**Hand-over after the customer visit: radio-controlled camera buggy**

The customer is a toy brand with its own handset, phone app and charger. It wants a small radio-controlled buggy that shows its driver a live picture from the car and carries voice both ways. Children from eight up will drive it round the house and over dry yards and short grass. Volume is 50,000 a year.

What they need:
- It fits a carton 300 x 200 x 140 mm inside, ready to run, and weighs no more than 500 g.
- 10 km/h on a hard floor, and 20 minutes of driving on a charge.
- All four wheels sprung, and 10 mm of clearance under the standing car.
- It turns round in a corridor 1.2 m wide.
- It survives driving off a 100 mm step, and hitting a wall at full speed.
- Let go of the stick and it runs straight. A child can correct a car that pulls to one side, without opening it.
- 1080p picture. Radio control to 60 m in the open. It stops if the signal is lost.
- The battery comes out for charging. The charger serves one 3.7 V lithium cell and ends in a two-pin PH header, 2.0 mm pitch, rated 2 A.
- Toy rules EN 71 and EN IEC 62115 apply, so a child must not reach the cell without a tool.
- They will sell several colours and want to change as little as possible between them.

Handset, app and charger are theirs.

We would build it in our own toy works: toolroom, presses for plastics and sheet metal, die casting, printing and painting, board loading and assembly lines. The usual outside suppliers cover springs, wire, turned and headed parts, rubber, motors, cells and electronics.

# The design

**What the step and the carton ask**

At the 500 g limit the car weighs 4.9 N. Off a 100 mm step, stopped in about 11 mm of tyre and spring, it lands at ten times its weight on average and some twenty at the peak, as the force climbs. That is 49 N on each of two wheels, or 98 N on one. Rolling on a hard floor takes about 5% of the weight, which on a 32.5 mm wheel radius is 0.05 x 4.9 x 32.5 = 8 mN m at the axle. Short grass may take 20%, or 32 mN m.

**A driven axle that can move**

All four wheels must be sprung, including the driven pair. One way is a motor fixed in the chassis with a jointed shaft to each wheel. That needs four joints, and shafts that slide. I prefer to put motor, gears and a solid axle in one closed pod, hinged to the chassis on a 4 mm steel pin 19 mm ahead of the axle. The gear centres then never change, and only two wires cross the hinge. The price is unsprung mass: I estimate 83 g for the pod and 56 g for its wheels. The pod swings 12 degrees, which is only 3.8 mm at the axle.

A brushed 260 motor (11,600 rpm at 3.7 V, 8.5 mN m stalled) lies across the pod behind the axle. I want about 10:1. In one stage of module 0.6, a 12-tooth pinion would need a wheel of some 119 teeth, 71 mm across and larger than the tyre. Two stages, 12:36 and 13:43, give 9.9:1 and fit beside the motor. At 81% efficiency the motor's best working point of 1.6 mN m becomes 13 mN m at the axle, against the 8 needed. With 1.95 A through the standing motor it gives 40, against 32 on grass. There the car will run slowly, at its current limit. A blocked motor must be cut off, but the controller's cut goes by the current alone, 2 s at the limit, and would stop the car on grass too. It must instead open the motor's bridge for 2 ms at a time and read the voltage that the motor itself makes. Under 0.1 V, or some 300 rpm, it would count as standing, and after 2 s of that the drive be cut until the stick is let go. That is needed below the limit too: at half stick a blocked motor takes 1.65 A and makes 3 W of heat, yet draws only 0.8 A from the cell. Grass is to be tested with that change, also for the motor's heat in the closed pod.

At 8 mN m the motor turns about 10,200 rpm, so the car does 12.6 km/h. With the supply down to 3.2 V it still does 10.7.

The pod also sets the wheel size. Its lowest screw tunnel reaches 17.2 + 3.45 = 20.65 mm below the axle. A 65 mm tyre leaves 11.85 mm of clearance; a 60 mm one would leave 9.35 and fail.

The axle is 3 mm steel in three acetal bushes, one of them beside the gear. The wheel's middle stands 25 mm outside the last bush, so a landing bends the axle with 49 x 25 / 2.65 = 460 MPa, and its 2.7 mm end, on a lever of 18.5 mm, with 470. That calls for 23MnB4, quenched and tempered. On one wheel alone both double, past the 640 MPa yield of grade 8.8, so the axle must grow to 3.5 mm, ends included: 98 x 25 / 4.21 = 580 MPa. The front stub axles have a lever of only 11.2 mm and see 207 MPa, so plain cold-heading steel C10C serves; for one wheel alone they too need 23MnB4.

**Front wheels that don't steer themselves**

A beam axle would be simpler, but one wheel on a stone would tilt the other. I use a swing arm on each side, hinged fore and aft. The inner end of each steering rod lies on the line of its arm's hinge, 13.5 mm from the middle and 32.5 up. With the wheels straight, the arm and the rod swing about the same line, and a bump doesn't steer. The arm swings 15 degrees, about 13 mm at the tyre.

At full bump the tyre touches some 49 mm out from the hinge, while the strut acts on 18 mm. The strut's stop therefore takes 49 x 49 / 18, about 130 N, or 260 on one wheel alone. This is a path to watch in tests: arm, strut, and the post on the steering lid. Their stresses must be worked out first.

Each strut is an acetal slider in a nylon body, inside a coil spring. A 1.7 mm screw through a slot holds the two together and sets both stops. The front springs are 0.29 N/mm with 6 mm of preload. The rear ones are 0.19 and barely preloaded, since the pod's weight behind the axle offsets much of the chassis's load on the hinge. I estimate that 3 N more on the rear axle uses up the stroke.

**Straight when the stick is let go**

A servo with a position sensor would give every steering angle. It would also need its neutral set electrically. A plain 130 motor working against a centring spring finds the middle by itself, and the trim can be mechanical. The car then steers full left, straight or full right, which I accept for this age.

The motor drives a rack through 10:55 teeth and a 9-tooth pinion of 2.25 mm pitch radius. At 1.2 A it gives 2.25 mN m x 5.5 x 0.81 / 2.25 mm, a good 4.4 N. I estimate 3.6 N for full lock at a stand. The rack moves 5.2 mm each way on 13 mm knuckle arms, about 24 degrees.

The spring's legs straddle a peg on the rack and an eccentric post that a trim lever under the floor turns. One click of 6 degrees moves the wheels 1.3. The spring gives 1.8 N at the middle, against an estimated 1.4 N of drag from greased rack, gears and idle motor. That margin is thin. If it sticks, the motor can spare 0.8 N for a stiffer spring.

**Two amps through a small plug**

The charger fixes the PH contact and its 2 A. Camera, Wi-Fi and sound take about 0.6 A, so the controller lets the two motors draw 1.35 A together. Its pulses turn that into 1.95 A, at a lower voltage, through the standing drive motor. A 600 mAh pouch cell at an average of 1.7 A lasts 0.6 / 1.7 = 0.35 h.

A loose pack on a lead would be easier to make, but a child would have to find the plug. The cell sits instead in a closed cassette whose recessed plug meets a header on the control board as the cassette goes into the floor. Two screws hold it there and four more close it, so the cell needs a tool twice over. But tapping screws driven at every charge soon strip ABS: the first two must become captive machine screws in brass inserts.

The control board lies above the bay under a deck, which also carries the rear struts' upper ends. The video board hangs under the roof, and the camera stands on top. It sees over the bonnet there, and the car is 121 mm high. It is also the first thing to touch when the car lands on its back.

**Materials, moulds and colour**

At 50,000 a year every plastic piece is injection moulded, with draft and walls mostly 1.2 to 1.5 mm. ABS makes chassis, deck, pod, housings and cab, where shape and screw bosses matter. PA6 takes the knocks: skid plate with bumper, rear guard, tube frame, arms, carriers and rims. Acetal makes what slides or is pressed on a knurl: rack, knuckles, sliders, bushes and wheel drivers. Where gears mesh, acetal runs on PA6. Tyres are hollow TPE, held on the rims by their beads.

The visible colour is one 1.2 mm ABS shell over a black cab. The cab shows through its windows as dark glass, so another colour changes only that shell.

Motors, cell, camera module, speaker, microphone, switch, connectors, pins and screws are bought. Most screws are 2.3 mm tapping screws.

**Wires and order of building**

Every motor, switch and sound lead is a pair that ends in a keyed plug. Drive and switch use XH, steering and body PH, sound PicoBlade. The drive pair has slack over the pod's hinge. The deck's openings for the control board's plugged leads run down to its rim, so it drops over them.

Trim, spring and switch go into the chassis first, then rack, rods and knuckles as one linkage. Arms, skid plate, carriers, steering box and control board follow. The finished pod goes in from below, and a plate with two screws shuts its hinge. Then come deck, struts, frame and body, wheels, and last the cassette. For service, four screws free the body, and its lead has a loop so that it can be laid aside.

**Check against the brief**

- Carton: met. 263 long, 176 wide with wheels straight (188 at full lock), 121 high, in 300 x 200 x 140.
- Mass: met on my estimate of 430 g.
- Speed: met by calculation on a charged cell, 12.6 km/h against 10; the 10.7 at 3.2 V rests on a guessed drag and is to be measured. Near the end of a charge, at 2.9 V, it misses with 9.5. Gears of 9.3:1 would mend that but take pull on grass and running time, and neither has much to spare. They must change, unless the customer asks for 10 km/h on a fresh charge only: open.
- Running time: 21 minutes at 1.7 A; to be tested, with little in hand. A wider cell would fit the cassette.
- Four sprung wheels: met, with short travel at the rear.
- Clearance: met, 11.9 mm standing, 10 asked.
- Turning: the geometry gives a circle of about 0.93 m. The solid axle has no differential and will push the nose wide, so to be tested against 1.2 m.
- Step and wall: a landing on one rear wheel bends the 3 mm axle, so to be tested with the 3.5 mm one and front stub axles of 23MnB4, the front strut path first. The wall must stop 0.5 x 0.5 x 3.5² = 3.1 J; the load on bumper and screws is still to be worked out.
- Straight running: trim met; self-centring to be tested, because of the thin margin.
- Picture: a 1080p camera is fitted; the live stream, voice and 60 m range are to be tested. The receiver's aerial matching will need trimming on the first boards.
- Stop on lost signal: the controller's task, to be tested.
- Charger: to be tested, since its header must enter the recess round the plug. Whether its current suits a 600 mAh cell must be asked. Tool access: met.
- Colours: met, one piece changes.
- EN 71 and EN IEC 62115: to be tested.

Nothing is sealed. Dry yards have fine sand, which will wear the plain bearings, as puddles will. Their life is to be tested, and the axle bushes sealed if it is short.

design.py (build123d, millimetres) builds the pieces and their assembly, and ends with product, the parts list, where each made piece names the folder of its shop programs. Its other words: bodies: what moves as one, the first standing still; joins: how the copies of a body hold; joints: a tree, each at 0 in the pose drawn; flexible: thin and springy; stops: copies that meet at the end of a range; loops: pins that close a linkage; couples: gears, screws, belts and cables; followers: pushed along until they touch; rolls: how it runs on the floor; springs: their two ends; cables: drawn only; order: each copy with the way it comes from, and how far; show: about six seconds of the product at work; along: threaded on before the wire is fixed; beside: lies by the product; window: a spring in windows of both bodies; limbs: a latch, tab or flap that bends as part of its piece; yearly: how many are made in a year; spec: the ratings, loads, sizes and flows of such a product; turn: leaves its place by turning; drives: what moves each axis. Part 1 of 4:

FILE: design.py
"""Radio-controlled camera buggy: rear drive in a sprung pod, swing-arm front, Wi-Fi camera on the roof.
+y is forward, +x the car's right, and the origin lies on the floor under the middle of the battery bay."""

from functools import cache
from math import acos, asin, atan2, cos, degrees, hypot, pi, radians, sin, sqrt, tan

from build123d import *


# Moulding and fastening
WALL, SKIN, DRAFT, PIN_DRAFT = 1.5, 1.2, 1.0, 0.6
SCREW, PILOT, CLEAR, BOSS, POCKET = 2.3, 1.8, 2.5, 5.0, 5.0
SMALL_SCREW, SMALL_PILOT, SMALL_CLEAR, SMALL_BOSS = 2.0, 1.6, 2.2, 4.4
STOP_SCREW, STOP_PILOT = 1.7, 1.3
WASHER_HEAD, FLANGE, RUN = 6.5, 1.3, 0.2  # the wall under a short screw's head; play of one moulding in another

# Catalogue units: steering motor, power switch, speaker and microphone
DC_MOTOR_D = 20.1  # can diameter
DC_MOTOR_FLATS = [15.1]  # thickness over the can's flats; none if it is round
DC_MOTOR_BODY = 25  # length of the can and its end cap
DC_MOTOR_CAP = 5  # length of the end cap
DC_MOTOR_TABS = 3  # length of the terminals behind it
DC_MOTOR_SHAFT = 2  # shaft diameter
DC_MOTOR_SHAFT_L = 9  # shaft's end from the front
DC_MOTOR_BOSS = 6.1  # boss round the shaft, diameter
DC_MOTOR_BOSS_H = 1.6  # boss height
DC_MOTOR_SCREWS = []  # threads in the front from the middle, along x; none if it is clamped
DC_MOTOR_THREAD = 0  # their thread
DC_MOTOR_VENTS = []  # cooling windows in the can, height; none if closed
SLIDE_SWITCH_L = 12.7  # body length along the travel
SLIDE_SWITCH_W = 6.9  # body width
SLIDE_SWITCH_H = 8  # body height, along the lever
SLIDE_SWITCH_TURN = 0  # 0: lever up from the board, 90: lever level with the board
SLIDE_SWITCH_MID = 4.0  # height of the body's middle above the board
SLIDE_SWITCH_LEVER = 4  # how far the lever stands out
SLIDE_SWITCH_LEVER_X = 4  # lever size along the travel
SLIDE_SWITCH_LEVER_Y = 3  # lever size across
SLIDE_SWITCH_TRAVEL = 4  # travel from one position to the next
SLIDE_SWITCH_WAYS = 2  # positions
SLIDE_SWITCH_PINS = [[-4.7, 0], [0, 0], [4.7, 0]]  # pins' places on the board, x and y
SLIDE_SWITCH_PEGS = []  # x of the frame's solder legs, if it has them
SLIDE_SWITCH_PIN = 1.2  # pin width
SPEAKER_D = 20  # outside diameter
SPEAKER_H = 4  # depth over all
SPEAKER_RIM = 1.6  # width of the gasket on the rim
SPEAKER_RIM_H = 0.5  # gasket thickness
SPEAKER_TRAY = 2  # basket depth, rim to floor
SPEAKER_FLOOR = 14.6  # diameter of the basket's floor
SPEAKER_CUP = 10  # magnet cup diameter
SPEAKER_VENT = 1.6  # vents in the floor
ELECTRET_MIC_D = 6  # diameter of the can
ELECTRET_MIC_H = 2.7  # height of the can, without terminals and cloth (0.2)
ELECTRET_MIC_FELT = 4.4  # diameter of the dust cloth
ELECTRET_MIC_PORT = 0.8  # sound hole under the cloth
ELECTRET_MIC_PITCH = 2.2  # between the terminals
ELECTRET_MIC_PAD = 1.3  # solder pad
ELECTRET_MIC_PAD_T = 0.2  # how far the solder stands out behind
ELECTRET_MIC_PIN_D = 0.4  # pin diameter (a capsule without pins: within the solder)
ELECTRET_MIC_PIN_L = 0.2  # how far the pins stand out behind (without pins: the solder's height)

# Two-pole connectors. Header: pitch, width, depth, height, wall, pins off the middle toward the key. Plug: length, and height when home
PH, XH, PICO = (2, 5.9, 4.5, 6, 0.5, 0.55, 6.85, 8), (2.5, 7.4, 5.75, 7, 0.65, 0.5, 7.5, 9.8), (1.25, 4.25, 3.2, 4.2, 0.4, 0.45, 3.95, 5.7)  # JST PH 2 A, JST XH 3 A, PicoBlade 1 A
PH_FLAT, PH_FLAT_PINS, PLUG_FLANGE = (7.95, 5, 6.6), 0.75, 0.9  # the surface-mount header B2B-PH-SM4-TB, and its pins off the middle

# Axes
AXLE_Z, REAR_Y, FRONT_Y, REAR_TRACK, FRONT_TRACK = 32.5, -68, 83, 141, 136
POD_PIVOT, POD_SWING = (-49, 24.5), 12  # y, z; degrees
ARM_X, ARM_Z, ARM_REACH, ARM_SWING = 13.5, 23.5, 35, 15
ARM_RISE = AXLE_Z - ARM_Z  # the arms' pivots lie level with the steering rods, so that a bump doesn't steer
KINGPIN_X = ARM_X + ARM_REACH
STEER_ARM, STEER_LOCK = 13, 24
RACK_TRAVEL = 5.2  # each way
TRIM_Y, TRIM_SWING = 66, 48

# Chassis: half outlines run from the rear to the front
FLOOR_Z, FRONT_FLOOR_Z, RIM_Z = 18, 22, 34
TUB = [(28.7, -53.5), (28.7, -50.7), (36, -43.4), (36, 32), (29.5, 39.3), (22.7, 50), (21.3, 56.5), (21, 67), (18.3, 73), (17.3, 75.8)]
RAMP_Y, NOSE_STEP_Y = (32, 39.3), 71.7
BAY, BAY_DEPTH, BAY_DRAFT = (63, 54), 15, 2.5
BAY_SCREW_Y, BAY_EAR, BAY_EAR_DEPTH = 30, 11, 2.6
WINDOW, SOCKET_Y = (13, 11), 20.6
CONTACT_Y = SOCKET_Y - PH_FLAT_PINS
SCOOP_X, SCOOP_R, SCOOP_DEPTH = 26, 26, 4.2
EARS, EAR_D, EAR_Z, EAR_SEAT_Z = [(36.7, -46.7), (27.6, 49.5)], 7.8, 28.5, 32
POCKET_X, POCKET_Y, POCKET_ROOF, POCKET_Z = 24.2, -40.3, -49.3, 31
PLATE_SCREW, PLATE_T = (20, -44), 2.6
SEAT_X, PIVOT_D, PIVOT_L = (15.3, 21.6), 4, 40  # the pod's steel pin and its seats
DECK_SCREWS = [(27.5, -34.5), (24.7, 40.7)]
SWITCH_AT, SWITCH, SWITCH_HOLE, SWITCH_Z = (-17, 45.3), (SLIDE_SWITCH_W, SLIDE_SWITCH_L, SLIDE_SWITCH_H), (6, 9), 25
DIAL_R, DIAL_FRONT, DIAL_Z, TICKS, TICK_STEP, TICK_R, TICK_DEPTH = 11.8, 70.2, 24, 25, 6, (7.4, 9.4), 0.27
SKID_SCREWS = [(-13, 82), (13, 82), (0, 98)]
NOSE_X, NOSE_END, NOSE_TOP, ARM_SEAT_TOP = 9.5, 102, 30, AXLE_Z + 3.9
BOARD, BOARD_Y, BOARD_Z, BOARD_T, BOARD_SCREWS = (52, 46), 6, 39.5, 1.6, [(22, -13), (22, 22)]
DRIVE_SOCKET, STEER_SOCKET, SWITCH_SOCKET, BODY_SOCKET, AERIAL_PAD = (17, -4.5), (17, 6.5), (-14.5, 24.8), (-8, 8), (-22.5, 3)

# Gears: module 0.6, small wheels shifted out and large ones in
MODULE, SHIFT, BACKLASH = 0.6, 0.3, 0.12
PINION_TEETH, WHEEL_TEETH, SMALL_TEETH, AXLE_TEETH = 12, 36, 13, 43
PINION_W, WHEEL_W, SMALL_W, AXLE_GEAR_W = 5, 3.5, 7, 5.5
FIRST_CENTRES, SECOND_CENTRES = MODULE * (PINION_TEETH + WHEEL_TEETH) / 2, MODULE * (SMALL_TEETH + AXLE_TEETH) / 2
SHAFT_D, GEAR_PIN_L, AXLE_D, AXLE_L = 2, 16, 3, 124
AXLE_END_D, AXLE_STEP_X, AXLE_SEAT_D, AXLE_SEAT_L, AXLE_COLLAR = 2.7, 52, 3.2, 9.5, (4.2, 1.2)  # the knurled ends pass through gear and bushes

# Steering
STEER_MODULE, STEER_TEETH, RACK_MODULE, RACK_PINION = 0.4, (10, 55), 0.5, 9  # 5.5:1 onto a pinion of R 2.25
STEER_SHIFT, STEER_TIP, STEER_BACKLASH = 0.5, 1.3, 0.08  # the pinions' tips are cut back to 1.3 modules
RACK_Y, RACK_W, RACK_L, RACK_T, RACK_TEETH, RACK_BED, ROD_X = 68, 5, 32, 2, 10, 3.1, ARM_X
TONGUE_W, PEG_Y, PEG_D, COIL_Y, TRIM_THROW = 4, 59.5, 2, 48, 3.5
COIL_Z, COIL_R, COIL_WIRE, COIL_PITCH, COIL_TURNS, COIL_CROSS, COIL_LEG = 28, 2.9, 0.65, 0.7, 3, 30, 16.1
COIL_KNEE, COIL_SWEEP, COIL_PRELOAD = 1.3, 360 * COIL_TURNS + 180 + 2 * COIL_CROSS, 50
COIL_H, COIL_GAP = COIL_PITCH * COIL_SWEEP / 360, (PEG_D + COIL_WIRE) / 2
COIL_TOP = COIL_Z + COIL_H + 0.5
TRIM_STEM, TRIM_FLATS, CAM_T, CAM_FINGER, TRIM_STOP_R, TRIM_STOP_D = 4.4, 3.4, 1.5, 2.4, 5.8, 2.6
STEER_GEAR_Y, STEER_BORE_L = 65.3, 7.8
STEER_GEAR_Z = AXLE_Z + RACK_T / 2 + RACK_BED + RACK_MODULE * (1.25 + RACK_PINION / 2 + STEER_SHIFT)
STEER_MOTOR_Y, STEER_MOTOR_Z, STEER_PINION_W, STEER_HUB = 67.6, STEER_GEAR_Z + STEER_MODULE * sum(STEER_TEETH) / 2, 4, (5.6, 2.3)
BOX_FLOOR, BOX_TOP = STEER_MOTOR_Z - DC_MOTOR_FLATS[0] / 2 - 0.05, STEER_MOTOR_Z + DC_MOTOR_FLATS[0] / 2 + 0.05
BOX_Z, BOX_SCREWS, BOX_Y, WELL_Y, WELL_X = BOX_FLOOR - 1.3, [(15.7, 57), (13, 82)], (41, 77.7), 62.6, 13.3
ROD_D, ROD_BEND, ROD_RISE, ROD_TAIL, ROD_MOUTH = 1.4, 1.4, 2.3, 3.6, 3

# Front arms, from the pivot at the level of the kingpin
ARM_Y, ARM_T, ARM_PIN, ARM_PIN_L = (-7, 5.5), 3.6, 4.4, 2.8
ARM_BARREL, ARM_SEAT_W, SADDLE_W = 5.6, 7.8, 3.2
ARM_LINE = [(-6, ARM_RISE), (2, ARM_RISE), (20, 0), (45, 0)]  # its middle, seen from behind
ARM_WINDOWS = [(8.7, 15.3, -3.6, 2.4), (18.6, 24.5, -4.4, 3.4)]
ARM_BOSS_X, KING_D, RING_D, CARRIER_PEG = 25, 5, 8.6, (28.8, 3)
CARRIER_SEAT, CARRIER_EAR, CARRIER_HEEL = 8.3, 2.2, (15.8, 18.1)
KNUCKLE_H, STUB_D, STUB_L, KNUCKLE_NOSE = 14, 3, 25, 8.3
STUB_PROFILE = [(0, 1.2), (2.5, 1.2), (2.8, 0.9), (2.8, 0), (STUB_D / 2, 0), (STUB_D / 2, 0.3 - STUB_L), (STUB_D / 2 - 0.3, -STUB_L), (0, -STUB_L)]

# Struts: two sliding mouldings inside a spring, held together by a screw through a slot
STRUT_Y, TOWER_X = 90.8, 13
STRUT_L = hypot(ARM_X + ARM_BOSS_X - TOWER_X, BOX_TOP - ARM_Z)
EYE_D, EYE_W, EYE_BORE, EYE_POST = 8, 3.2, 5.7, 5.4
SEAT_D, SEAT_Z, SPRING_D, SPRING_WIRE, SPRING_L, SPRING_FREE, SPRING_COILS = 8.2, 7.2, 7.4, 0.55, 20, 26, 10
REAR_WIRE, REAR_FREE = 0.5, 20.4
SLIDER_D, SLIDER_L, BARREL_D, BARREL_Z, STOP_Z, STOP_BOSS = 3.4, 33.2, 5.8, 16.5, 30.6, 4.1
FRONT_STROKE, REAR_STROKE = 4.45, 5.75  # they end the swing of arms and pod
BALL_D, BALL_L, BALL_COLLAR, BALL_SEAT = 5.4, 5.6, 4, 6.4  # seat and washer head are wider than the eye's bore, and keep it on the ball
REAR_LOW, REAR_HIGH_XY = (32.5, -71, 42.5), (21.5, -43)
REAR_HIGH = (*REAR_HIGH_XY, REAR_LOW[2] + sqrt(STRUT_L**2 - (REAR_LOW[0] - REAR_HIGH_XY[0]) ** 2 - (REAR_LOW[1] - REAR_HIGH_XY[1]) ** 2))

# Pod, as (y, z) from the rear axle
POD_R, POD_X, POD_FLAT, POD_SEAM, PLATE_X, CAP_X = 15.5, 23.5, 13.3, 2, -1, 37
GEAR_DROP = 1.2
GEAR_AT = (-sqrt(SECOND_CENTRES**2 - GEAR_DROP**2), -GEAR_DROP)
MOTOR_AT = (GEAR_AT[0] - sqrt(FIRST_CENTRES**2 - GEAR_DROP**2), 0)
GEAR_X, BULGE_R, BULGE_X, PLATE_EDGE = -12.8, 13.3, (-13.7, 6.3), -23.2
AXLE_GEAR_X = GEAR_X + 0.6
TUNNEL_D, SHORT_TUNNELS, SHORT_X, LONG_TUNNELS, LONG_X = 6.9, [(-8, -16.3), (-8, 16.3)], (-3.8, 8.6), [(-36.5, -17.2), (-36.5, 17.2)], 29.5
TUBE_D, TUBE_X, BUSH_D, BUSH_L, BUSH_FLANGE = (10.2, 9), 44.6, 6, 5, 0.9
TAIL_X, TAIL_Y, TAIL_H, TAIL_SCREW = 16.5, -53.5, 15, (-49.6, 4.3)
NOSE_W, NOSE_R, NOSE_BORE_L = 15, 4, 5
CAN_D, CAN_L, CAN_BOSS, CAN_SHAFT, CAN_HOLES, CAN_TAGS = 23.8, 26.9, 6.15, 8.6, 11.5, 18.5  # 260 motor
DRIVER_X, DRIVER_D, DRIVER_FLATS, DRIVER_END = 45.7, 6.6, 5.6, 73

# Rear guard, from the rear axle
GUARD_BAR, GUARD_LOW, GUARD_TUBE, FINS, FIN_PITCH, GUARD_SHELF_X = (35, -62.3, 22), (28.3, -48.8, -6), 2.6, 8, 4.5, 21.5

# Wheels
TYRE_D, TYRE_W, TYRE_WALL, LUG_H, CROWN_DROP, ROWS = 65, 35, 1.5, 1.8, 2.2, 18
BEAD_GRIP = 0.4
LUGS, LUG_L, LUG_SWEEP, LUG_DRAFT = [(-0.6, 3.4), (6.2, 11.2), (13.2, 18)], 4.8, 0.33, 10
RIM_R, LIP_R, RIM_W, LIP_T, SPOKES, HUB_END, REAR_HUB_X = 20.6, 22.6, 33, 1.3, 6, 6, 51

# Skid plate and bumper
SKID_Z, SKID_TOP, SKID_POCKET, SKID_SEAT = 18.4, 21.3, 1.8, 20.2
SKID = [(18.3, 72.2), (17.3, 75.3), (15.6, 75.5), (15.2, 91.6), (13.6, 98), (12.6, 100), (12.6, 103.5), (21, 118), (21.8, 124.2)]
SKID_POCKETS = [[(0.6, 74.6), (6.1, 74.6), (6.1, 87.2), (2.4, 94.3), (0.6, 93.9)],
                [(7.2, 74.6), (13.4, 74.6), (13.4, 77.9), (10.2, 79.1), (8.9, 82), (7.2, 85.2)],
                [(9, 85), (13.4, 86.3), (10.9, 98), (4.1, 98), (3.5, 95.6)],
                [(8.2, 99.6), (10.4, 99.6), (11.6, 104.5), (7.2, 106.2), (5.3, 103.8)],
                [(3.8, 99.4), (7, 99.4), (4.4, 102.7), (3, 100.9)],
                [(4.4, 104.7), (6, 106.7), (2.7, 107.5)]]
SKID_DIAMOND = [(2, 101.7), (3.6, 103.8), (0.7, 108)]
SKID_BEVEL = [(13.3, 104.5), (15.7, 114.3), (22.2, 123.4), (26, 123.4), (26, 104.5)]
SKID_RAMP, GROOVES, GROOVE_PITCH = [(109, SKID_Z), (115, 21), (124.4, 31.3)], 8, 3
BUMPER, BUMPER_Z, BUMPER_D, TOP_BAR, BUMPER_SLOTS, SLOT_PITCH = [(20, 125), (32, 124.3), (41, 121.8)], 33, 3.8, (19, 129.6, 40), 5, 5.6
BUMPER_LINK = (24.3, 27.4)
BUMPER_RAIL = [(16.5, 123.9), (32, 123.2), (40, 121.2), (40.6, 123.3), (33, 127.3), (25, 128.4), (22, 128.1), (16.5, 128.1)]

# Deck
DECK, DECK_TOP, HUMP_X, HUMP_Y = [(26, -48), (36.2, -37), (36.2, 31.5), (32.5, 35.6)], 58, 13, (-48, -38)
DECK_GATE, DECK_NOTCH = [(21.5, RIM_Z - 1), (20.6, DECK_TOP - 2.5)], [(3.4, RIM_Z - 1), (2.5, DECK_TOP - 2.5)]

# Tube frame: the rail runs from the rear hoop to the nose. It arches over the front tyres at full lock and full bump
RAIL_D, HOOP_R, CUP_D, POST_D, SILL_RISE = 3.6, 17, 7.8, 4.4, 2.7
RAIL = [(36.6, -80.5, 68), (37.7, -65, 61), (39.6, -42, 47), (43.8, -35, 44), (43.8, 31, 44), (40, 44.5, 52), (39.6, 67, 74),
        (38.6, 72.5, 74), (38.6, 80.5, 74), (30.1, 99.5, 63), (23, 108.3, 63), (15, 110.4, 63)]
NOSE_LIP = [(15, 110.4), (22.6, 108.3), (23.8, 109.8), (22.2, 112), (15, 112)]
TRUSS = [[(40, 47), (33.3, 53.5), (39.8, 58), (34.5, 62), (39.6, 67)], [(33.3, 53.5), (29.8, 51.2)], [(40, 47), (30.2, 48)]]

# Cab and body: corner points of the right half, wrapped by CAB_R
CAB_R, BODY_GAP, ROOF_Z = 4, 0.15, 97
HULL = [(20, -93.5, 30), (30.5, -86, 30), (34, -72, 30), (36.6, -40, 30), (37.2, 44, 30), (36.4, 80, 30), (28.4, 99, 30), (19, 109, 30),
        (17, -89, 72), (27, -83, 73), (30, -69, 74), (32.6, -40, 74), (33.6, 42, 77), (33.3, 78, 78), (25.7, 96.5, 69), (17, 106, 65.5),
        (15, -80, 79), (25, -62, 79), (26, -36, 79), (22, 42, 81), (19, 76, 81), (13, 98, 73)]
SIDE_POD = [(36.5, -43, 30), (43.4, -35.5, 30), (43.4, 31.5, 30), (38.4, 46, 30), (41.2, -33, 54), (41.2, 28, 54), (30.5, -37, 66), (31.5, 38, 63)]
CABIN = [(27, -76, 62), (31, -36, 62), (31, 24, 62), (25, 78, 62), (18, -36, ROOF_Z), (18, 14, ROOF_Z)]
BONNET = [(14, 40, 68), (11, 92, 66), (9, 46, 85.5), (7, 80, 83.5)]
BODY_EDGE = [(-64, 110), (-64, 78), (-52, 66), (-35.5, 42.5), (31.5, 42.5), (40, 54), (65, 78.3), (81.5, 78.3), (100.5, 67.3), (120, 67.3)]
SIDE_WINDOWS = [[(-8, 86.2), (28, 87), (12, 96), (-8, 96)], [(-45, 86), (-13, 86.2), (-13, 96), (-35, 96)]]
SCREEN, REAR_SCREEN, LAMP = [(16, 21), (21, 42)], [(19, -55), (15, -42)], [(12.5, 98), (21, 93.5), (22.5, 96), (17.5, 103), (12.5, 104)]
RIVETS, RIVET_Z, BONNET_SCREW, BONNET_SEAT = (-29, 26), 46, (0, 64), 82.2
CAB_TOP, BODY_TOP = ROOF_Z + CAB_R, ROOF_Z + CAB_R + BODY_GAP + SKIN
WING_FOOT, WING_FOOT_Z, WING_X, WING_T = (14, -76), 84, 45, 2.4
WING_LINE, WING_PLAN = [(-129.5, 99), (-118, 93.5), (-104, 91), (-70, 91)], ((-127, -123.7), (-108.8, -105.6))
WING_PLATE = [(-127, 102), (-123.5, 87), (-102, 84.5), (-99.6, 87), (-99.6, 93), (-112, 100)]

# Camera, sound and video board
CAMERA_X, CAMERA_Y, CAMERA_H, CAMERA_SCREW, LENS_D, SNOUT_L = 14, (-11, 12), 9.2, (10, -3), 8, 5.5
CAMERA_Z = BODY_TOP + CAMERA_H
SENSOR, LEAD_SLOT, MIC_Y, SPEAKER_Y = 14, (13.5, 4, -4), -5.6, -24
VIDEO, VIDEO_Y, VIDEO_Z, VIDEO_T, VIDEO_SCREWS = (40, 50), -10, 89, 1.2, [(16, 11), (16, -31)]
SUPPLY_SOCKET, SPEAKER_SOCKET, MIC_SOCKET, FLAT_SOCKET_Y, MODULE_Y, AERIAL_Y = (16.7, 3.4), (0, -32.3), (-17.3, -4.5), 9.6, -11, 4.5

# Battery cassette, as it sits in the bay
CASSETTE, CASSETTE_H, CASSETTE_SEAM, CASSETTE_SCREW, SHROUD = (61.6, 52.6), 14.7, 7, (26.6, 22.1), (12, 10, 5.4)
CELL, CELL_PAD = (42, 25, 8), (32, 18, 2)  # 802540 pouch cell with its protection board
PLUG_Z = BOARD_Z - FLOOR_Z - (PH_FLAT[2] - PH[3] + PH[7]) - 0.1  # the back of the PHR-2 plug, 0.1 short of home so that the ears seat first
CASSETTE_AT, CASSETTE_TURN, CASSETTE_MARKS = (-112, 26), -1.5, (-17, 17)


# ---------------------------------------------------------------- sketches and features

def both(*spots):
    """Each spot and its mirror image across the car."""
    return [(side * s[0], *s[1:]) for s in spots for side in (1, -1)]


def whole(half):
    return [*half, *[(-p[0], *p[1:]) for p in reversed(half)]]


def outline(points, radius=0, grow=0):
    with BuildSketch() as sketch:
        Polygon(*points, align=None)
        if grow:
            offset(amount=grow, kind=Kind.INTERSECTION)
        if radius:
            fillet(sketch.vertices(), radius)
    return sketch.sketch


def rect(x0, x1, y0, y1, radius=0):
    (x0, x1), (y0, y1) = sorted((x0, x1)), sorted((y0, y1))
    return outline([(x0, y0), (x1, y0), (x1, y1), (x0, y1)], radius)


def centred(size, at=(0, 0), radius=0, grow=0):
    return rect(at[0] - size[0] / 2 - grow, at[0] + size[0] / 2 + grow, at[1] - size[1] / 2 - grow, at[1] + size[1] / 2 + grow, radius)


def pair(x0, x1, y0, y1, radius=0):
    return [rect(side * x0, side * x1, y0, y1, radius) for side in (1, -1)]


def obround(a, b, width):
    with BuildSketch() as sketch:
        with Locations(((a[0] + b[0]) / 2, (a[1] + b[1]) / 2)):
            SlotCenterToCenter(hypot(b[0] - a[0], b[1] - a[1]), width, rotation=degrees(atan2(b[1] - a[1], b[0] - a[0])))
    return sketch.sketch


def polar(radius, angle, at=(0, 0)):
    return (at[0] + radius * cos(radians(angle)), at[1] + radius * sin(radians(angle)))


def pad(sketches, z0, z1, draft=DRAFT, mode=Mode.ADD, on=Plane.XY):
    """Extrudes from z0 to z1 of a plane. The section is true at z0, and narrows by the draft on its way."""
    faces = [f for s in (sketches if isinstance(sketches, list) else [sketches]) for f in s.faces()]
    if not draft:
        return extrude([on.offset(z0) * f for f in faces], abs(z1 - z0), dir=on.z_dir * (z1 - z0), mode=mode)
    inward = abs(z1 - z0) * tan(radians(draft))
    ends = [(f.outer_wire(), f.outer_wire().offset_2d(-inward, Kind.INTERSECTION)) for f in faces]
    return add([Solid.make_loft([on.offset(z0) * a, on.offset(z1) * b], True) for a, b in ends], mode=mode)


def cut(sketches, z0, z1, draft=DRAFT, on=Plane.XY):
    return pad(sketches, z0, z1, draft, Mode.SUBTRACT, on)


def turned(profile, spots=((0, 0),), mode=Mode.ADD, on=Plane.XY):
    """Revolves a profile of (radius, z) about each spot of a plane."""
    with BuildPart() as body:
        revolve(Plane.XZ * outline(profile), Axis.Z)
    return add([on.location * Pos(*s) * body.part.solid() for s in spots], mode=mode)


def post(spots, z0, z1, d, draft=PIN_DRAFT, mode=Mode.ADD, on=Plane.XY):
    """Round, d across at z0, narrowing toward z1."""
    return turned([(0, z0), (d / 2, z0), (d / 2 - abs(z1 - z0) * tan(radians(draft)), z1), (0, z1)], spots, mode, on)


def hole(spots, z0, z1, d, draft=0, on=Plane.XY):
    return post(spots, z0, z1, d, draft, Mode.SUBTRACT, on)


def pilot(spots, z0, z1, d=PILOT, on=Plane.XY, drafted=False):
    """A hole with a lead-in at z0. A screw's pilot tapers about its size; a bearing or seat is parallel unless drafted."""
    lead = 0.3 if z1 > z0 else -0.3
    taper = abs(z1 - z0) / 2 * tan(radians(0.55)) if drafted or d <= PILOT else 0
    return turned([(0, z0), (d / 2 + 0.25, z0), (d / 2 + taper, z0 + lead), (d / 2 - taper, z1), (0, z1)], spots, Mode.SUBTRACT, on)


def tubes(paths, d):
    """Round bars along straight runs, with a ball at each corner and end."""
    corners = {p for path in paths for p in path}
    add([Solid.make_sphere(d / 2 + 0.06).moved(Location(p)) for p in sorted(corners)])
    for path in paths:
        for a, b in zip(path, path[1:]):
            way = Vector(b) - Vector(a)
            add(Solid.make_cylinder(d / 2, way.length - 0.5, Plane(Vector(a) + way.normalized() * 0.25, z_dir=way)))


def level(line, y):
    """Height of a line of (y, z) points at y."""
    (y0, z0), (y1, z1) = next(((a, b) for a, b in zip(line, line[1:]) if y <= b[0]), line[-2:])
    return z0 + (z1 - z0) * (y - y0) / (y1 - y0)


def raised(line, by):
    return [(y, z + by) for y, z in line]


def under(line, floor=-20):
    return outline([*line, (line[-1][0], floor), (line[0][0], floor)])


def gear_outline(teeth, shift, module=MODULE, backlash=BACKLASH):
    """Involute teeth of 20 degrees, the first on +x."""
    pitch, angle = module * teeth / 2, radians(20)
    base, root, tip = pitch * cos(angle), pitch - module * min(1.25 - shift, STEER_TIP + 0.25), pitch + module * min(1 + shift, STEER_TIP)
    thick = module * (pi / 2 + 2 * shift * tan(angle)) - backlash / 2
    half = lambda r: degrees(thick / (2 * pitch) + tan(angle) - angle - tan(acos(base / max(r, base))) + acos(base / max(r, base)))
    flank = (root, (2 * pitch + root + tip) / 4, tip)
    with BuildSketch() as sketch:
        with BuildLine():
            edges = []
            for turn in (360 * k / teeth for k in range(teeth)):
                up, down = ([(*polar(r, turn + side * half(r)), 0) for r in flank] for side in (-1, 1))
                edges += [Edge.make_three_point_arc(*up), Edge.make_line(up[2], down[2]), Edge.make_three_point_arc(*down[::-1]),
                          Edge.make_line(down[0], (*polar(root, turn + 360 / teeth - half(root)), 0))]
            add(edges)
        make_face()
    return sketch.sketch


ACROSS = Plane.YZ  # sketches in (y, z), extruded along x
ALONG = Plane((0, 0, 0), (0, 0, 1), (0, 1, 0))  # sketches in (z, x), extruded along y


# ---------------------------------------------------------------- chassis

UNDERSIDE = [(-60, FLOOR_Z), (RAMP_Y[0], FLOOR_Z), (RAMP_Y[1], FRONT_FLOOR_Z), (NOSE_STEP_Y, FRONT_FLOOR_Z), (NOSE_STEP_Y + 0.05, ARM_Z), (110, ARM_Z)]
BELLY = [(60, SKID_Z), *SKID_RAMP, (SKID_RAMP[-1][0] + 2, SKID_RAMP[-1][1] + 1)]
ARM_PIN_Y = [(FRONT_Y + ARM_Y[0] - ARM_PIN_L - 0.2, FRONT_Y + ARM_Y[0] - 0.2), (FRONT_Y + ARM_Y[1] + 0.2, FRONT_Y + ARM_Y[1] + ARM_PIN_L + 0.2)]


def dial_outline(grow=0):
    with BuildSketch() as sketch:
        with Locations((0, TRIM_Y)):
            Circle(DIAL_R + grow)
        with Locations((0, DIAL_FRONT + grow)):
            Rectangle(40, 20, align=(Align.CENTER, Align.MIN), mode=Mode.SUBTRACT)
        fillet(sketch.vertices().group_by(Axis.Y)[-1], 1.5 + grow)
    return sketch.sketch


def vee(span, height):
    """A ridge along x with flanks that a detent can ride over."""
    with BuildPart() as ridge:
        pad(outline([(-1.3 * (height + 0.1), -0.1), (1.3 * (height + 0.1), -0.1), (0, height)]), *span, 0, on=ACROSS)
    return ridge.part


def arm_seats():
    """Round seats for the arms' pins, shared by chassis and skid plate."""
    spots = [(AXLE_Z, x) for x in (ARM_X, -ARM_X)]
    hole(spots, ARM_PIN_Y[0][0], ARM_PIN_Y[0][1] + 0.6, ARM_PIN + 0.2, on=ALONG)
    hole(spots, ARM_PIN_Y[1][0] - 0.6, ARM_PIN_Y[1][1], ARM_PIN + 0.2, on=ALONG)


def make_chassis():
    ceiling, pivot_y, pivot_z, plate_top = FLOOR_Z + BAY_DEPTH, *POD_PIVOT, FLOOR_Z + PLATE_T
    bay_screws = [(0, BAY_SCREW_Y), (0, -BAY_SCREW_Y)]
    with BuildPart() as room:
        pad(outline(whole(TUB), grow=-WALL), FLOOR_Z, RIM_Z + 1, -DRAFT)
        cut(under([(y - 0.6, z + WALL) for y, z in UNDERSIDE[:3]] + [(NOSE_STEP_Y - WALL, FRONT_FLOOR_Z + WALL), (NOSE_STEP_Y - WALL + 0.05, ARM_Z + WALL), (110, ARM_Z + WALL)]), -50, 50, 0, ACROSS)
    with BuildPart() as scoop_backs:
        with Locations(*both((SCOOP_X, 0, FLOOR_Z + SCOOP_DEPTH - SCOOP_R))):
            Sphere(SCOOP_R + WALL, rotation=(90, 0, 0))
        pad(centred((2 * TUB[3][0] - 1, 60)), FLOOR_Z + 0.5, RIM_Z, 0, Mode.INTERSECT)
    with BuildPart() as pod_seats:
        pad(pair(SEAT_X[0], PLATE_SCREW[0] - 1.5, pivot_y - 3.6, POCKET_Y + 0.5), plate_top, POCKET_Z + 0.5, -PIN_DRAFT)
        pad(pair(SEAT_X[0] + 1, SEAT_X[1], pivot_y - 3.6, pivot_y + 3.6), plate_top, POCKET_Z + 0.5, -PIN_DRAFT)
        cut(outline([(pivot_y - 4, pivot_z + 2.8), (POCKET_ROOF + 0.2, POCKET_Z + 0.6), (pivot_y - 4, RIM_Z)]), -30, 30, 0, ACROSS)
    with BuildPart() as chassis:
        # tub, with the ears that carry the body
        pad(outline(whole(TUB)), FLOOR_Z, RIM_Z, -DRAFT)
        pad([obround((s * x, y), (s * (x - 3.2), y - 2 * y / abs(y)), EAR_D) for x, y in EARS for s in (1, -1)], RIM_Z, EAR_Z)
        add(room.part, mode=Mode.SUBTRACT)
        # what stands on the floor
        pad(centred(BAY, radius=2.5, grow=WALL), FLOOR_Z, ceiling + WALL, BAY_DRAFT)
        add(scoop_backs.part)
        pad([obround((0, y * 0.8), (0, y), BAY_EAR + 2.6) for _, y in bay_screws], FLOOR_Z, FLOOR_Z + BAY_EAR_DEPTH + WALL)
        post(bay_screws, FLOOR_Z, FLOOR_Z + 10, BOSS + 0.2)
        pad(rect(-POCKET_X - WALL, POCKET_X + WALL, TUB[0][1] + 0.4, POCKET_Y + WALL), FLOOR_Z, POCKET_Z + WALL)
        post(both(*DECK_SCREWS), RIM_Z, FLOOR_Z, BOSS, -PIN_DRAFT)
        post(both(DECK_SCREWS[1]), FLOOR_Z + 8, FLOOR_Z, 6.4, -PIN_DRAFT)
        pad(centred(SWITCH, SWITCH_AT, 0.8, 1.45), FLOOR_Z + 2, SWITCH_Z + 3.5, PIN_DRAFT)
        pad(rect(-22.4, -20.5, 37, 45), FLOOR_Z + 3, SWITCH_Z + 3.5, PIN_DRAFT)
        pad(dial_outline(1.3), FLOOR_Z + 2, DIAL_Z + WALL)
        post([(0, COIL_Y)], FRONT_FLOOR_Z, COIL_Z - 0.35, 6.4)
        post([(0, COIL_Y)], FRONT_FLOOR_Z, COIL_TOP, 2 * COIL_R - COIL_WIRE - 0.35)
        stop = TRIM_SWING + degrees(asin((CAM_FINGER + TRIM_STOP_D) / 2 / TRIM_STOP_R))
        post(both(polar(TRIM_STOP_R, stop - 90, (0, TRIM_Y))), DIAL_Z, DIAL_Z + WALL + CAM_T, TRIM_STOP_D, 0)
        # rails of the rack; its tongue stops on the rear fences and on the ends of two webs, which lead a knock into the walls
        for side in (1, -1):
            inner, face, back = (RACK_Y + side * v for v in (1.4, RACK_W / 2 + 0.12, RACK_W / 2 + 1.3))
            pad(pair(5.3, 10.5, inner, back), AXLE_Z - RACK_T / 2 - 0.1, FRONT_FLOOR_Z, -PIN_DRAFT)
            pad(pair(TONGUE_W / 2 + RACK_TRAVEL, 10.5, face, back), AXLE_Z - RACK_T / 2 - 0.1, AXLE_Z + RACK_T / 2 - 0.1, 0)
        pad(pair(TONGUE_W / 2 + RACK_TRAVEL + 0.03, 20.3, RACK_Y - 5, RACK_Y - 3.5), AXLE_Z + RACK_T / 2 - 0.1, FRONT_FLOOR_Z, -PIN_DRAFT)
        post(both(*BOX_SCREWS), BOX_Z, FRONT_FLOOR_Z, BOSS - 0.2, -PIN_DRAFT)
        post(both(*BOARD_SCREWS), BOARD_Z, ceiling, SMALL_BOSS, -PIN_DRAFT)
        # nose between the arms
        pad(rect(-NOSE_X, NOSE_X, TUB[-1][1] - 1, NOSE_END, 1), ARM_Z, NOSE_TOP)
        pad(pair(NOSE_X - 1, SKID_SCREWS[1][0], SKID_SCREWS[1][1] - 0.8, SKID_SCREWS[1][1] + 0.8), ARM_Z, NOSE_TOP - 0.5)
        pad(pair(NOSE_X - 1, ARM_X + ARM_SEAT_W / 2, ARM_PIN_Y[1][0], ARM_PIN_Y[1][1] + 1.8), ARM_Z, ARM_SEAT_TOP, PIN_DRAFT)
        cut(rect(-NOSE_X + WALL, NOSE_X - WALL, TUB[-1][1] - 3, NOSE_END - WALL), RIM_Z + 1, ARM_Z + WALL)
        post(SKID_SCREWS[2:], ARM_Z, NOSE_TOP + 1, BOSS + 0.4)
        pad(rect(-3, 3, BOX_Y[1] + 0.1, BOX_Y[1] + 1.4), STEER_GEAR_Z + 1.5, ARM_Z, -PIN_DRAFT)  # keeps the gear's pin in
        pad(pair(ARM_X - ARM_SEAT_W / 2, ARM_X + ARM_SEAT_W / 2 - 0.2, ARM_PIN_Y[0][0] - 1.05, ARM_PIN_Y[0][1] - 0.05), ARM_Z, ARM_SEAT_TOP, PIN_DRAFT)
        hole([(STEER_GEAR_Z, 0)], NOSE_STEP_Y + 0.2, BOX_Y[1] - 1, STEER_MODULE * (STEER_TEETH[1] + 3.5), on=ALONG)
        cut(pair(12, 25, RACK_Y - 3.4, RACK_Y + 3.4), RIM_Z + 1, AXLE_Z - 4.2)  # ways for the rods
        cut(pair(NOSE_X + 0.2, 25, ARM_PIN_Y[0][1] - 0.05, ARM_PIN_Y[0][1] + 2), ARM_Z, RIM_Z + 1, 0)
        # the underside
        cut(under(UNDERSIDE), -50, 50, 0, ACROSS)
        cut(centred(BAY, radius=1), FLOOR_Z, ceiling, BAY_DRAFT)
        cut(centred(WINDOW, (0, SOCKET_Y)), ceiling - 0.01, ceiling + WALL + 1, 0)
        with Locations(*both((SCOOP_X, 0, FLOOR_Z + SCOOP_DEPTH - SCOOP_R))):
            Sphere(SCOOP_R, rotation=(90, 0, 0), mode=Mode.SUBTRACT)
        cut([obround((0, y * 0.8), (0, y), BAY_EAR) for _, y in bay_screws], FLOOR_Z, FLOOR_Z + BAY_EAR_DEPTH)
        pilot(bay_screws, FLOOR_Z + BAY_EAR_DEPTH, FLOOR_Z + 9)
        cut(dial_outline(), FRONT_FLOOR_Z - 0.1, DIAL_Z, 6)
        marks = [(k - (TICKS - 1) / 2) * TICK_STEP - 90 for k in range(TICKS)]
        add([Pos(0, TRIM_Y, DIAL_Z) * Rot(0, 0, a) * vee(TICK_R, TICK_DEPTH) for a in marks], mode=Mode.SUBTRACT)
        cut(pair(8.2, 8.7, TRIM_Y, TRIM_Y + 3), DIAL_Z - 0.1, DIAL_Z + TICK_DEPTH, 0)
        pilot([(0, TRIM_Y)], DIAL_Z, DIAL_Z + WALL + 0.1, TRIM_STEM + 0.2)
        cut(centred(SWITCH, SWITCH_AT, grow=0.1), SWITCH_Z, RIM_Z, -PIN_DRAFT)
        cut(centred(SWITCH_HOLE, SWITCH_AT), FRONT_FLOOR_Z - 1, SWITCH_Z + 0.1)
        cut(centred(SWITCH_HOLE, SWITCH_AT, grow=0.6), FRONT_FLOOR_Z - 0.1, FRONT_FLOOR_Z + 0.7, 45)
        # pocket and seats of the pod's pivot
        cut(rect(-POCKET_X, POCKET_X, -60, POCKET_Y, 1.5), FLOOR_Z, POCKET_Z)
        cut(rect(-POCKET_X, POCKET_X, -60, POCKET_ROOF), FLOOR_Z, RIM_Z + 1)
        add(pod_seats.part)
        post(both(PLATE_SCREW), plate_top, POCKET_Z + 0.5, BOSS, -PIN_DRAFT)
        hole([POD_PIVOT], -PIVOT_L / 2 - 0.15, PIVOT_L / 2 + 0.15, PIVOT_D + 0.15, on=ACROSS)
        cut(centred((PIVOT_L + 0.3, PIVOT_D + 0.15), (0, pivot_y)), pivot_z, FLOOR_Z, -DRAFT)
        arm_seats()
        for y0, y1 in ((ARM_PIN_Y[0][0], ARM_PIN_Y[0][1] + 0.6), (ARM_PIN_Y[1][0] - 0.6, ARM_PIN_Y[1][1])):
            cut(pair(ARM_X - ARM_PIN / 2 - 0.1, ARM_X + ARM_PIN / 2 + 0.1, y0, y1), AXLE_Z, ARM_Z - 1, -PIN_DRAFT)
        # screw holes
        pilot(both(PLATE_SCREW), plate_top, POCKET_Z - 2)
        hole(both(*EARS), FLOOR_Z - 1, EAR_SEAT_Z, POCKET + 0.2, PIN_DRAFT)
        hole(both(*EARS), EAR_SEAT_Z - 1, RIM_Z + 1, CLEAR)
        hole(both(DECK_SCREWS[1]), FRONT_FLOOR_Z - 1, FRONT_FLOOR_Z + 2.5, POCKET, DRAFT)
        pilot(both(*DECK_SCREWS), RIM_Z, FRONT_FLOOR_Z + 2)
        pilot(both(*BOX_SCREWS), BOX_Z, BOX_Z - 8)
        pilot(SKID_SCREWS[:2], ARM_Z, ARM_Z + 8)
        pilot(SKID_SCREWS[2:], ARM_Z, NOSE_TOP + 2)
        pilot([(0, COIL_Y)], COIL_TOP, FRONT_FLOOR_Z + 1.1)
        pilot(both(*BOARD_SCREWS), BOARD_Z, ceiling + 1.1, SMALL_PILOT)
    return chassis.part


def make_pivot_plate():
    pivot_y, pivot_z = POD_PIVOT
    with BuildPart() as plate:
        pad(rect(-POCKET_X + 0.5, POCKET_X - 0.5, TUB[0][1], POCKET_Y - 0.5, 1.2), FLOOR_Z, FLOOR_Z + PLATE_T)
        cut(rect(-SEAT_X[0], SEAT_X[0], -60, POCKET_Y - 2), FLOOR_Z + PLATE_T, FLOOR_Z + WALL)
        pad(pair(SEAT_X[0] + 0.2, PIVOT_L / 2 - 0.6, pivot_y - PIVOT_D / 2 + 0.1, pivot_y + PIVOT_D / 2 - 0.1), FLOOR_Z + 1, pivot_z - 1.1)  # saddles
        hole([POD_PIVOT], -POCKET_X, POCKET_X, PIVOT_D + 0.15, on=ACROSS)
        hole(both(PLATE_SCREW), FLOOR_Z, FLOOR_Z + 1.3, POCKET)
        hole(both(PLATE_SCREW), FLOOR_Z, FLOOR_Z + PLATE_T, CLEAR)
    return plate.part


def make_deck():
    ball_x, ball_y, ball_z = REAR_HIGH
    seat, hump_top = ball_x - BALL_L / 2, ball_z + 4.2
    with BuildPart() as deck:
        pad(outline(whole(DECK), 3), RIM_Z, DECK_TOP, 2)
        pad(rect(-HUMP_X, HUMP_X, HUMP_Y[0] + 1, HUMP_Y[1], 2), DECK_TOP - 1, hump_top)  # rear strut tower
        pad([obround((x, DECK[-1][1] - 1), (x, y), 6.4) for x, y in both(DECK_SCREWS[1])], RIM_Z, RIM_Z + WALL)
        post([(ball_y, ball_z)], -seat, seat, BALL_SEAT, 0, on=ACROSS)
        cut(outline(whole(DECK), 3 - SKIN, -SKIN), RIM_Z, DECK_TOP - SKIN, 2)
        cut(rect(-HUMP_X + SKIN, HUMP_X - SKIN, HUMP_Y[0] + 1 + SKIN, HUMP_Y[1] - SKIN, 1), DECK_TOP - SKIN - 0.01, hump_top - SKIN)
        post(both(DECK_SCREWS[0]), RIM_Z, DECK_TOP - 0.5, POCKET + 2.2, -PIN_DRAFT)
        hole(both(DECK_SCREWS[0]), RIM_Z + WALL, DECK_TOP + 1, POCKET, -PIN_DRAFT)
        hole(both(*DECK_SCREWS), RIM_Z - 1, RIM_Z + WALL + 0.1, CLEAR)
        for side in (1, -1):
            pilot([(ball_y, ball_z)], side * seat, side * (HUMP_X - 3), on=ACROSS)
        # open to the rim, so that the deck drops over plugged leads: the pod's behind; steering motor's, switch's and body's in front
        cut(outline(whole(DECK_NOTCH)), -DECK[0][1] + 0.2, -DECK[0][1] - 3, 0, Plane.XZ)
        cut(outline(whole(DECK_GATE)), -DECK[-1][1] - 0.2, -DECK[-1][1] + 3, 0, Plane.XZ)
        hole([AERIAL_PAD], DECK_TOP + 1, DECK_TOP - 2, 2.5)
    return deck.part


def make_skid_plate():
    thick, (bar_x, bar_y, bar_z) = SKID_TOP - SKID_Z, TOP_BAR
    grooves_x = [(k - (GROOVES - 1) / 2) * GROOVE_PITCH for k in range(GROOVES)]
    with BuildPart() as grooves:
        pad([obround((x, 111.5 - abs(x) * 0.3), (x, SKID[-1][1] - 2.6), 1.7) for x in grooves_x], 0, 50, 0)
        pad([outline([(s * x, y) for x, y in SKID_BEVEL]) for s in (1, -1)], 0, 50, 0)  # the ramp's edges are stepped
        pad(under(raised(BELLY, 1.3)), -30, 30, 0, Mode.INTERSECT, ACROSS)
    with BuildPart() as ribs:  # carry the bumper
        pad(pair(NOSE_X + 0.4, NOSE_X + 2.7, ARM_PIN_Y[1][1] + 2.2, SKID[-1][1] - 4), SKID_TOP - 0.3, BUMPER_Z, PIN_DRAFT)
        pad(outline([*raised(BELLY[:-1], thick - 0.3), (SKID[-1][1] - 5, 29.5), (103, 28), (60, 24.5)]), -30, 30, 0, Mode.INTERSECT, ACROSS)
    with BuildPart() as skid:
        pad(outline(whole(SKID)), SKID_Z, BUMPER_Z + 2, 0)
        post(SKID_SCREWS[:2], SKID_Z, SKID_TOP, 7.8, 0)
        pad(outline([*BELLY, *reversed(raised(BELLY, thick))]), -30, 30, 0, Mode.INTERSECT, ACROSS)
        cut([outline([(s * x, y) for x, y in p]) for p in SKID_POCKETS for s in (1, -1)] + [outline(whole(SKID_DIAMOND))], SKID_Z - 0.1, SKID_Z + SKID_POCKET, 0)
        add(grooves.part, mode=Mode.SUBTRACT)
        cut([centred((1.8, 2.2), (x, SKID[-1][1] - 2.5)) for x in grooves_x], SKID_Z, BUMPER_Z + 4, 0)
        # saddles that hold the arms' pins up in their seats, and the screw bosses
        pad([r for y0, y1 in ARM_PIN_Y for r in pair(ARM_X - SADDLE_W / 2, ARM_X + SADDLE_W / 2, y0 + 0.1, y1 - 0.1)], SKID_TOP - 0.5, AXLE_Z - 1.8, PIN_DRAFT)
        arm_seats()
        add(ribs.part)
        post(SKID_SCREWS, SKID_TOP - 0.5, ARM_Z, 6)
        hole(SKID_SCREWS, SKID_Z, SKID_SEAT, POCKET)
        hole(SKID_SCREWS, SKID_Z, ARM_Z, CLEAR)
        # bumper: a swept bar with a rail on it, and a slotted plate up to a short bar above them
        tubes([[(x, y, BUMPER_Z) for x, y in whole(BUMPER[::-1])]], BUMPER_D)
        pad([outline([(s * x, y) for x, y in BUMPER_RAIL]) for s in (1, -1)], BUMPER_Z, BUMPER_Z + 3.2, 2)
        link_y = BUMPER[0][1]
        for s in (1, -1):  # links from the bar up to the rail's edge
            pad(outline([(link_y, BUMPER_Z - 1.4), (link_y + 1.6, BUMPER_Z - 1.4), (link_y + 2.9, BUMPER_Z + 0.1), (link_y, BUMPER_Z + 0.1)]), *(s * x for x in BUMPER_LINK), 0, on=ACROSS)
        foot = BUMPER[0][1] + 0.7
        pad(outline([(foot - 1.1, BUMPER_Z + 0.6), (foot + 1, BUMPER_Z - 0.1), (bar_y + 0.4, bar_z - 0.8), (bar_y - 1.4, bar_z + 0.1)]), -bar_x + 2, bar_x - 2, 0, on=ACROSS)
        cut([centred((2.4, 1.2), ((k - (BUMPER_SLOTS - 1) / 2) * SLOT_PITCH, bar_y - 2)) for k in range(BUMPER_SLOTS)], BUMPER_Z, bar_z + 1, PIN_DRAFT)
        tubes([both(TOP_BAR)], 2.6)
    return skid.part

# ---------------------------------------------------------------- steering

def make_steering_box():
    half, wall = DC_MOTOR_D / 2 + 0.1, 1.5
    gear_end, foot, finger_y = STEER_GEAR_Y + SMALL_W + WHEEL_W, STEER_GEAR_Z - 2.6, SWITCH_AT[1] + 2.35
    bed, well = rect(-half - wall, half + wall, BOX_Y[0], WELL_Y + 3, 1.5), rect(-WELL_X, WELL_X, WELL_Y, BOX_Y[1], 1.5)
    wheel_room = rect(-WELL_X + wall, WELL_X - wall, STEER_MOTOR_Y + 1.6, gear_end + 0.2)
    with BuildPart() as box:
        pad([bed, well], BOX_FLOOR, BOX_TOP, PIN_DRAFT)
        pad(bed, BOX_FLOOR, BOX_Z, 0)
        pad([well, rect(-2.1, 2.1, BOX_Y[1] - GEAR_PIN_L - 1.3, WELL_Y + 1)], BOX_FLOOR, foot, PIN_DRAFT)
        pad(rect(-4.6, 4.6, WELL_Y + 0.3, STEER_GEAR_Y - 0.4), foot + 0.1, AXLE_Z + RACK_T / 2 + 0.15, 0)  # holds the rack down
        pad([obround((s * x, y), (s * 10, min(y, 76)), 7) for x, y in BOX_SCREWS for s in (1, -1)], BOX_Z, BOX_FLOOR, 0)
        # finger that keeps the switch in its pocket
        pad(rect(SWITCH_AT[0] - 2.4, -half - 0.5, finger_y - 1.5, BOX_SCREWS[0][1]), BOX_Z, BOX_FLOOR, 0)
        pad(centred((4.2, 1.4), (SWITCH_AT[0], finger_y)), SWITCH_Z + SWITCH[2], BOX_Z, -PIN_DRAFT)
        # motor bed, gear well, and the wall between them that seats the motor's boss
        cut([rect(-half, half, STEER_MOTOR_Y - DC_MOTOR_BODY - 0.1, STEER_MOTOR_Y + 0.1), wheel_room], BOX_FLOOR, BOX_TOP + 0.1, -PIN_DRAFT)
        cut([rect(-half, half, STEER_GEAR_Y - 0.15, gear_end), wheel_room], BOX_FLOOR, foot - 0.1, -PIN_DRAFT)
        hole([(STEER_MOTOR_Z, 0)], STEER_MOTOR_Y, STEER_MOTOR_Y + 3, DC_MOTOR_BOSS + 0.1, on=ALONG)
        cut(centred((DC_MOTOR_BOSS + 0.1, 3), (0, STEER_MOTOR_Y + 1)), STEER_MOTOR_Z, BOX_TOP + 0.1, -DRAFT)
        cut(rect(-7.8, 7.8, BOX_Y[0] - 1, BOX_Y[0] + 2), BOX_TOP + 0.1, STEER_MOTOR_Z - DC_MOTOR_BOSS / 2 - 0.05)
        cut(rect(-1.5, 1.5, gear_end, BOX_Y[1] + 1), BOX_TOP + 0.1, STEER_MOTOR_Z - 1.6)
        cut(pair(9, 15, RACK_Y - 3, RACK_Y + 3), foot - 0.1, foot + 3.4)  # ways for the rods
        hole([(STEER_GEAR_Z, 0)], BOX_Y[1] + 1, BOX_Y[1] - GEAR_PIN_L - 0.1, SHAFT_D + 0.05, on=ALONG)
        hole(both(*BOX_SCREWS), BOX_Z - 1, BOX_FLOOR + 0.1, CLEAR)
    return box.part


def make_steering_lid():
    """Shuts the motor in, and carries the posts of the front struts."""
    spots = [(BOX_TOP, x) for x in (TOWER_X, -TOWER_X)]
    shoulder, end = STRUT_Y - EYE_W / 2 - 0.15, STRUT_Y + EYE_W / 2 + 0.15
    front_y = BOX_SCREWS[1][1]
    with BuildPart() as lid:
        pad(outline(whole([(11.8, BOX_Y[0]), (11.8, 50), (BOX_SCREWS[0][0], 53.5), (BOX_SCREWS[0][0], 61), (13.6, 64), (13.6, front_y + 3)])), BOX_TOP, BOX_TOP + WALL)
        post(both(*BOX_SCREWS), BOX_TOP, BOX_TOP + WALL, POCKET + 2.6)
        post(both(*BOX_SCREWS), BOX_TOP, BOX_FLOOR, POCKET + 2.6)
        post(spots, front_y + 1, shoulder, 6.6, 0, on=ALONG)
        post(spots, shoulder, end, EYE_POST, 0, on=ALONG)
        pad(rect(-TOWER_X, TOWER_X, front_y + 2.9, front_y + 4.3), BOX_TOP, BOX_TOP + 3.2)  # brace between the posts
        pad(rect(-TOWER_X, TOWER_X, front_y + 2.9, front_y + 4.3), BOX_TOP, BOX_TOP - 3.2)
        hole(both(*BOX_SCREWS), BOX_FLOOR + WALL, BOX_TOP + 4, POCKET, -PIN_DRAFT)
        hole(both(*BOX_SCREWS), BOX_FLOOR - 1, BOX_TOP, CLEAR)
        pilot(spots, end, end - 6.7, on=ALONG)
    return lid.part


def rod_eyes(spots):
    """Waisted, with mouths wide enough for a rod's bend to roll through; the rod rocks in the waist with little slack."""
    turned([(0, -RACK_T / 2), (ROD_MOUTH / 2, -RACK_T / 2), ((ROD_D + RUN) / 2, 0), (ROD_MOUTH / 2, RACK_T / 2), (0, RACK_T / 2)], spots, Mode.SUBTRACT)


def make_rack():
    """About the middle of its plate. The teeth stand on a cored bed; the tongue's peg stands between the legs of the centring spring."""
    pitch, face, lean = pi * RACK_MODULE, RACK_T / 2, RACK_MODULE * tan(radians(20))
    half, root, bed = pitch / 4 - STEER_BACKLASH / 4, face + RACK_BED, RACK_TEETH * pitch / 2
    tooth = [(-half - 1.35 * lean, root - 0.1 * RACK_MODULE), (half + 1.35 * lean, root - 0.1 * RACK_MODULE), (half - lean, root + 2.25 * RACK_MODULE), (-half + lean, root + 2.25 * RACK_MODULE)]
    with BuildPart() as rack:
        pad([centred((RACK_L, RACK_W), radius=1), rect(-TONGUE_W / 2, TONGUE_W / 2, PEG_Y - RACK_Y - 1.6, 0, 0.8)], -face, face, 0)
        pad(centred((2 * bed, RACK_W)), face, root, PIN_DRAFT)
        pad([Pos((k - (RACK_TEETH - 1) / 2) * pitch, 0) * outline(tooth) for k in range(RACK_TEETH)], 0.1 - RACK_W / 2, RACK_W / 2 - 0.1, 0, on=Plane.XZ)
        cut(centred((2 * bed - 3, RACK_W - 3), radius=0.5), -face, root - WALL)
        post([(0, PEG_Y - RACK_Y)], -face, COIL_Z - 0.7 - AXLE_Z, PEG_D, 0)
        rod_eyes(both((ROD_X, 0)))
    return rack.part


def make_steering_pinion():
    """Its hub takes the press on the motor's shaft."""
    with BuildPart() as pinion:
        extrude(gear_outline(STEER_TEETH[0], STEER_SHIFT, STEER_MODULE, STEER_BACKLASH), STEER_PINION_W)
        post([(0, 0)], 0, -STEER_HUB[1], STEER_HUB[0], DRAFT)
        pilot([(0, 0)], -STEER_HUB[1], STEER_PINION_W, SHAFT_D - 0.05)
    return pinion.part


def make_steering_gear():
    with BuildPart() as gear:
        extrude(gear_outline(RACK_PINION, STEER_SHIFT, RACK_MODULE, STEER_BACKLASH), SMALL_W + 0.1)
        extrude(Plane.XY.offset(SMALL_W) * gear_outline(STEER_TEETH[1], -STEER_SHIFT, STEER_MODULE, STEER_BACKLASH), WHEEL_W)
        turned([(2.6, SMALL_W + WHEEL_W), (8.9, SMALL_W + WHEEL_W), (8.8, SMALL_W + 1.7), (2.7, SMALL_W + 1.7)], mode=Mode.SUBTRACT)
        hole([(0, 0)], SMALL_W + WHEEL_W, STEER_BORE_L, SHAFT_D + 0.8, DRAFT)
        pilot([(0, 0)], STEER_BORE_L, 0, SHAFT_D + 0.12)
    return gear.part


def make_trim_lever():
    """From the face of the dial; the pip under its pointer drops into the ticks, which lie 1.3 degrees of steering apart."""
    top = WALL + CAM_T + 0.05
    with BuildPart() as lever:
        post([(0, 0)], -0.05, -2.7, 6.2, 3)
        cut(centred((8, 1.8)), -2.7, -2.1, 3)  # slot for a coin
        pad(obround((0, -8.8), (0, 0), 2.9), -0.05, -1.35, 3)
        post([(0, 0)], -0.1, top - 0.05, TRIM_STEM, 0)
        cut(pair(TRIM_FLATS / 2, 4, -4, 4), WALL + 0.02, top, 0)
        add(Rot(0, 0, -90) * vee((TICK_R[0] + 0.6, TICK_R[1] - 0.2), TICK_DEPTH - 0.04))
        pilot([(0, 0)], top - 0.05, -1.3, STOP_PILOT)
    return lever.part


def make_trim_cam():
    with BuildPart() as cam:
        post([(0, 0)], 0, CAM_T, 7.6, 0)
        pad(rect(-CAM_FINGER / 2, CAM_FINGER / 2, -TRIM_STOP_R - 0.8, 0), 0, CAM_T, 0)
        post([(0, -TRIM_THROW)], CAM_T, COIL_TOP + 0.1 - DIAL_Z - WALL, PEG_D, 0)
        with BuildSketch():
            Circle((TRIM_STEM + RUN) / 2)
            Rectangle(TRIM_FLATS + RUN, 9, mode=Mode.INTERSECT)
        extrude(amount=CAM_T, mode=Mode.SUBTRACT)
    return cam.part


def make_centring_spring():
    """Crossed legs that close on the rack's peg and the trim's post: 1.8 N at the middle and 2.25 at full lock.
    It brings the wheels home by itself, turning the idle motor back through the greased rack and gears."""
    with BuildPart() as spring:
        for side, z in ((-1, 0), (1, COIL_H)):
            with BuildLine() as leg:
                start = polar(COIL_R, 90 - side * (90 - COIL_CROSS))
                corner = (-side * COIL_GAP, start[1] + (abs(start[0]) + COIL_GAP) / tan(radians(COIL_CROSS)), z)
                FilletPolyline((*start, z), corner, (-side * COIL_GAP, COIL_LEG, z), radius=COIL_KNEE)
            sweep(Plane(leg.wire() @ 0, z_dir=leg.wire() % 0) * disc(COIL_WIRE), leg.wire())
        coil = Rot(0, 0, 180 - COIL_CROSS - 1) * Edge.make_helix(COIL_PITCH, COIL_H * (COIL_SWEEP + 2) / COIL_SWEEP, COIL_R)
        sweep(Plane(coil @ 0, z_dir=coil % 0) * disc(COIL_WIRE + 0.02), coil, is_frenet=True)
    return spring.part


def disc(d):
    with BuildSketch() as sketch:
        Circle(d / 2)
    return sketch.sketch


ROD_L = hypot(KINGPIN_X - ROD_X, FRONT_Y - STEER_ARM - RACK_Y)


def make_steering_rod():
    """From the rack's hole along x to the knuckle's, with a Z-bend through each."""
    with BuildPart() as rod:
        with BuildLine() as path:
            FilletPolyline((-ROD_TAIL, 0, -ROD_RISE), (0, 0, -ROD_RISE), (0, 0, ROD_RISE), (ROD_L, 0, ROD_RISE), (ROD_L, 0, -ROD_RISE), (ROD_L + ROD_TAIL, 0, -ROD_RISE), radius=ROD_BEND)
        sweep(Plane((-ROD_TAIL, 0, -ROD_RISE), z_dir=(1, 0, 0)) * disc(ROD_D), path.wire())
    return rod.part
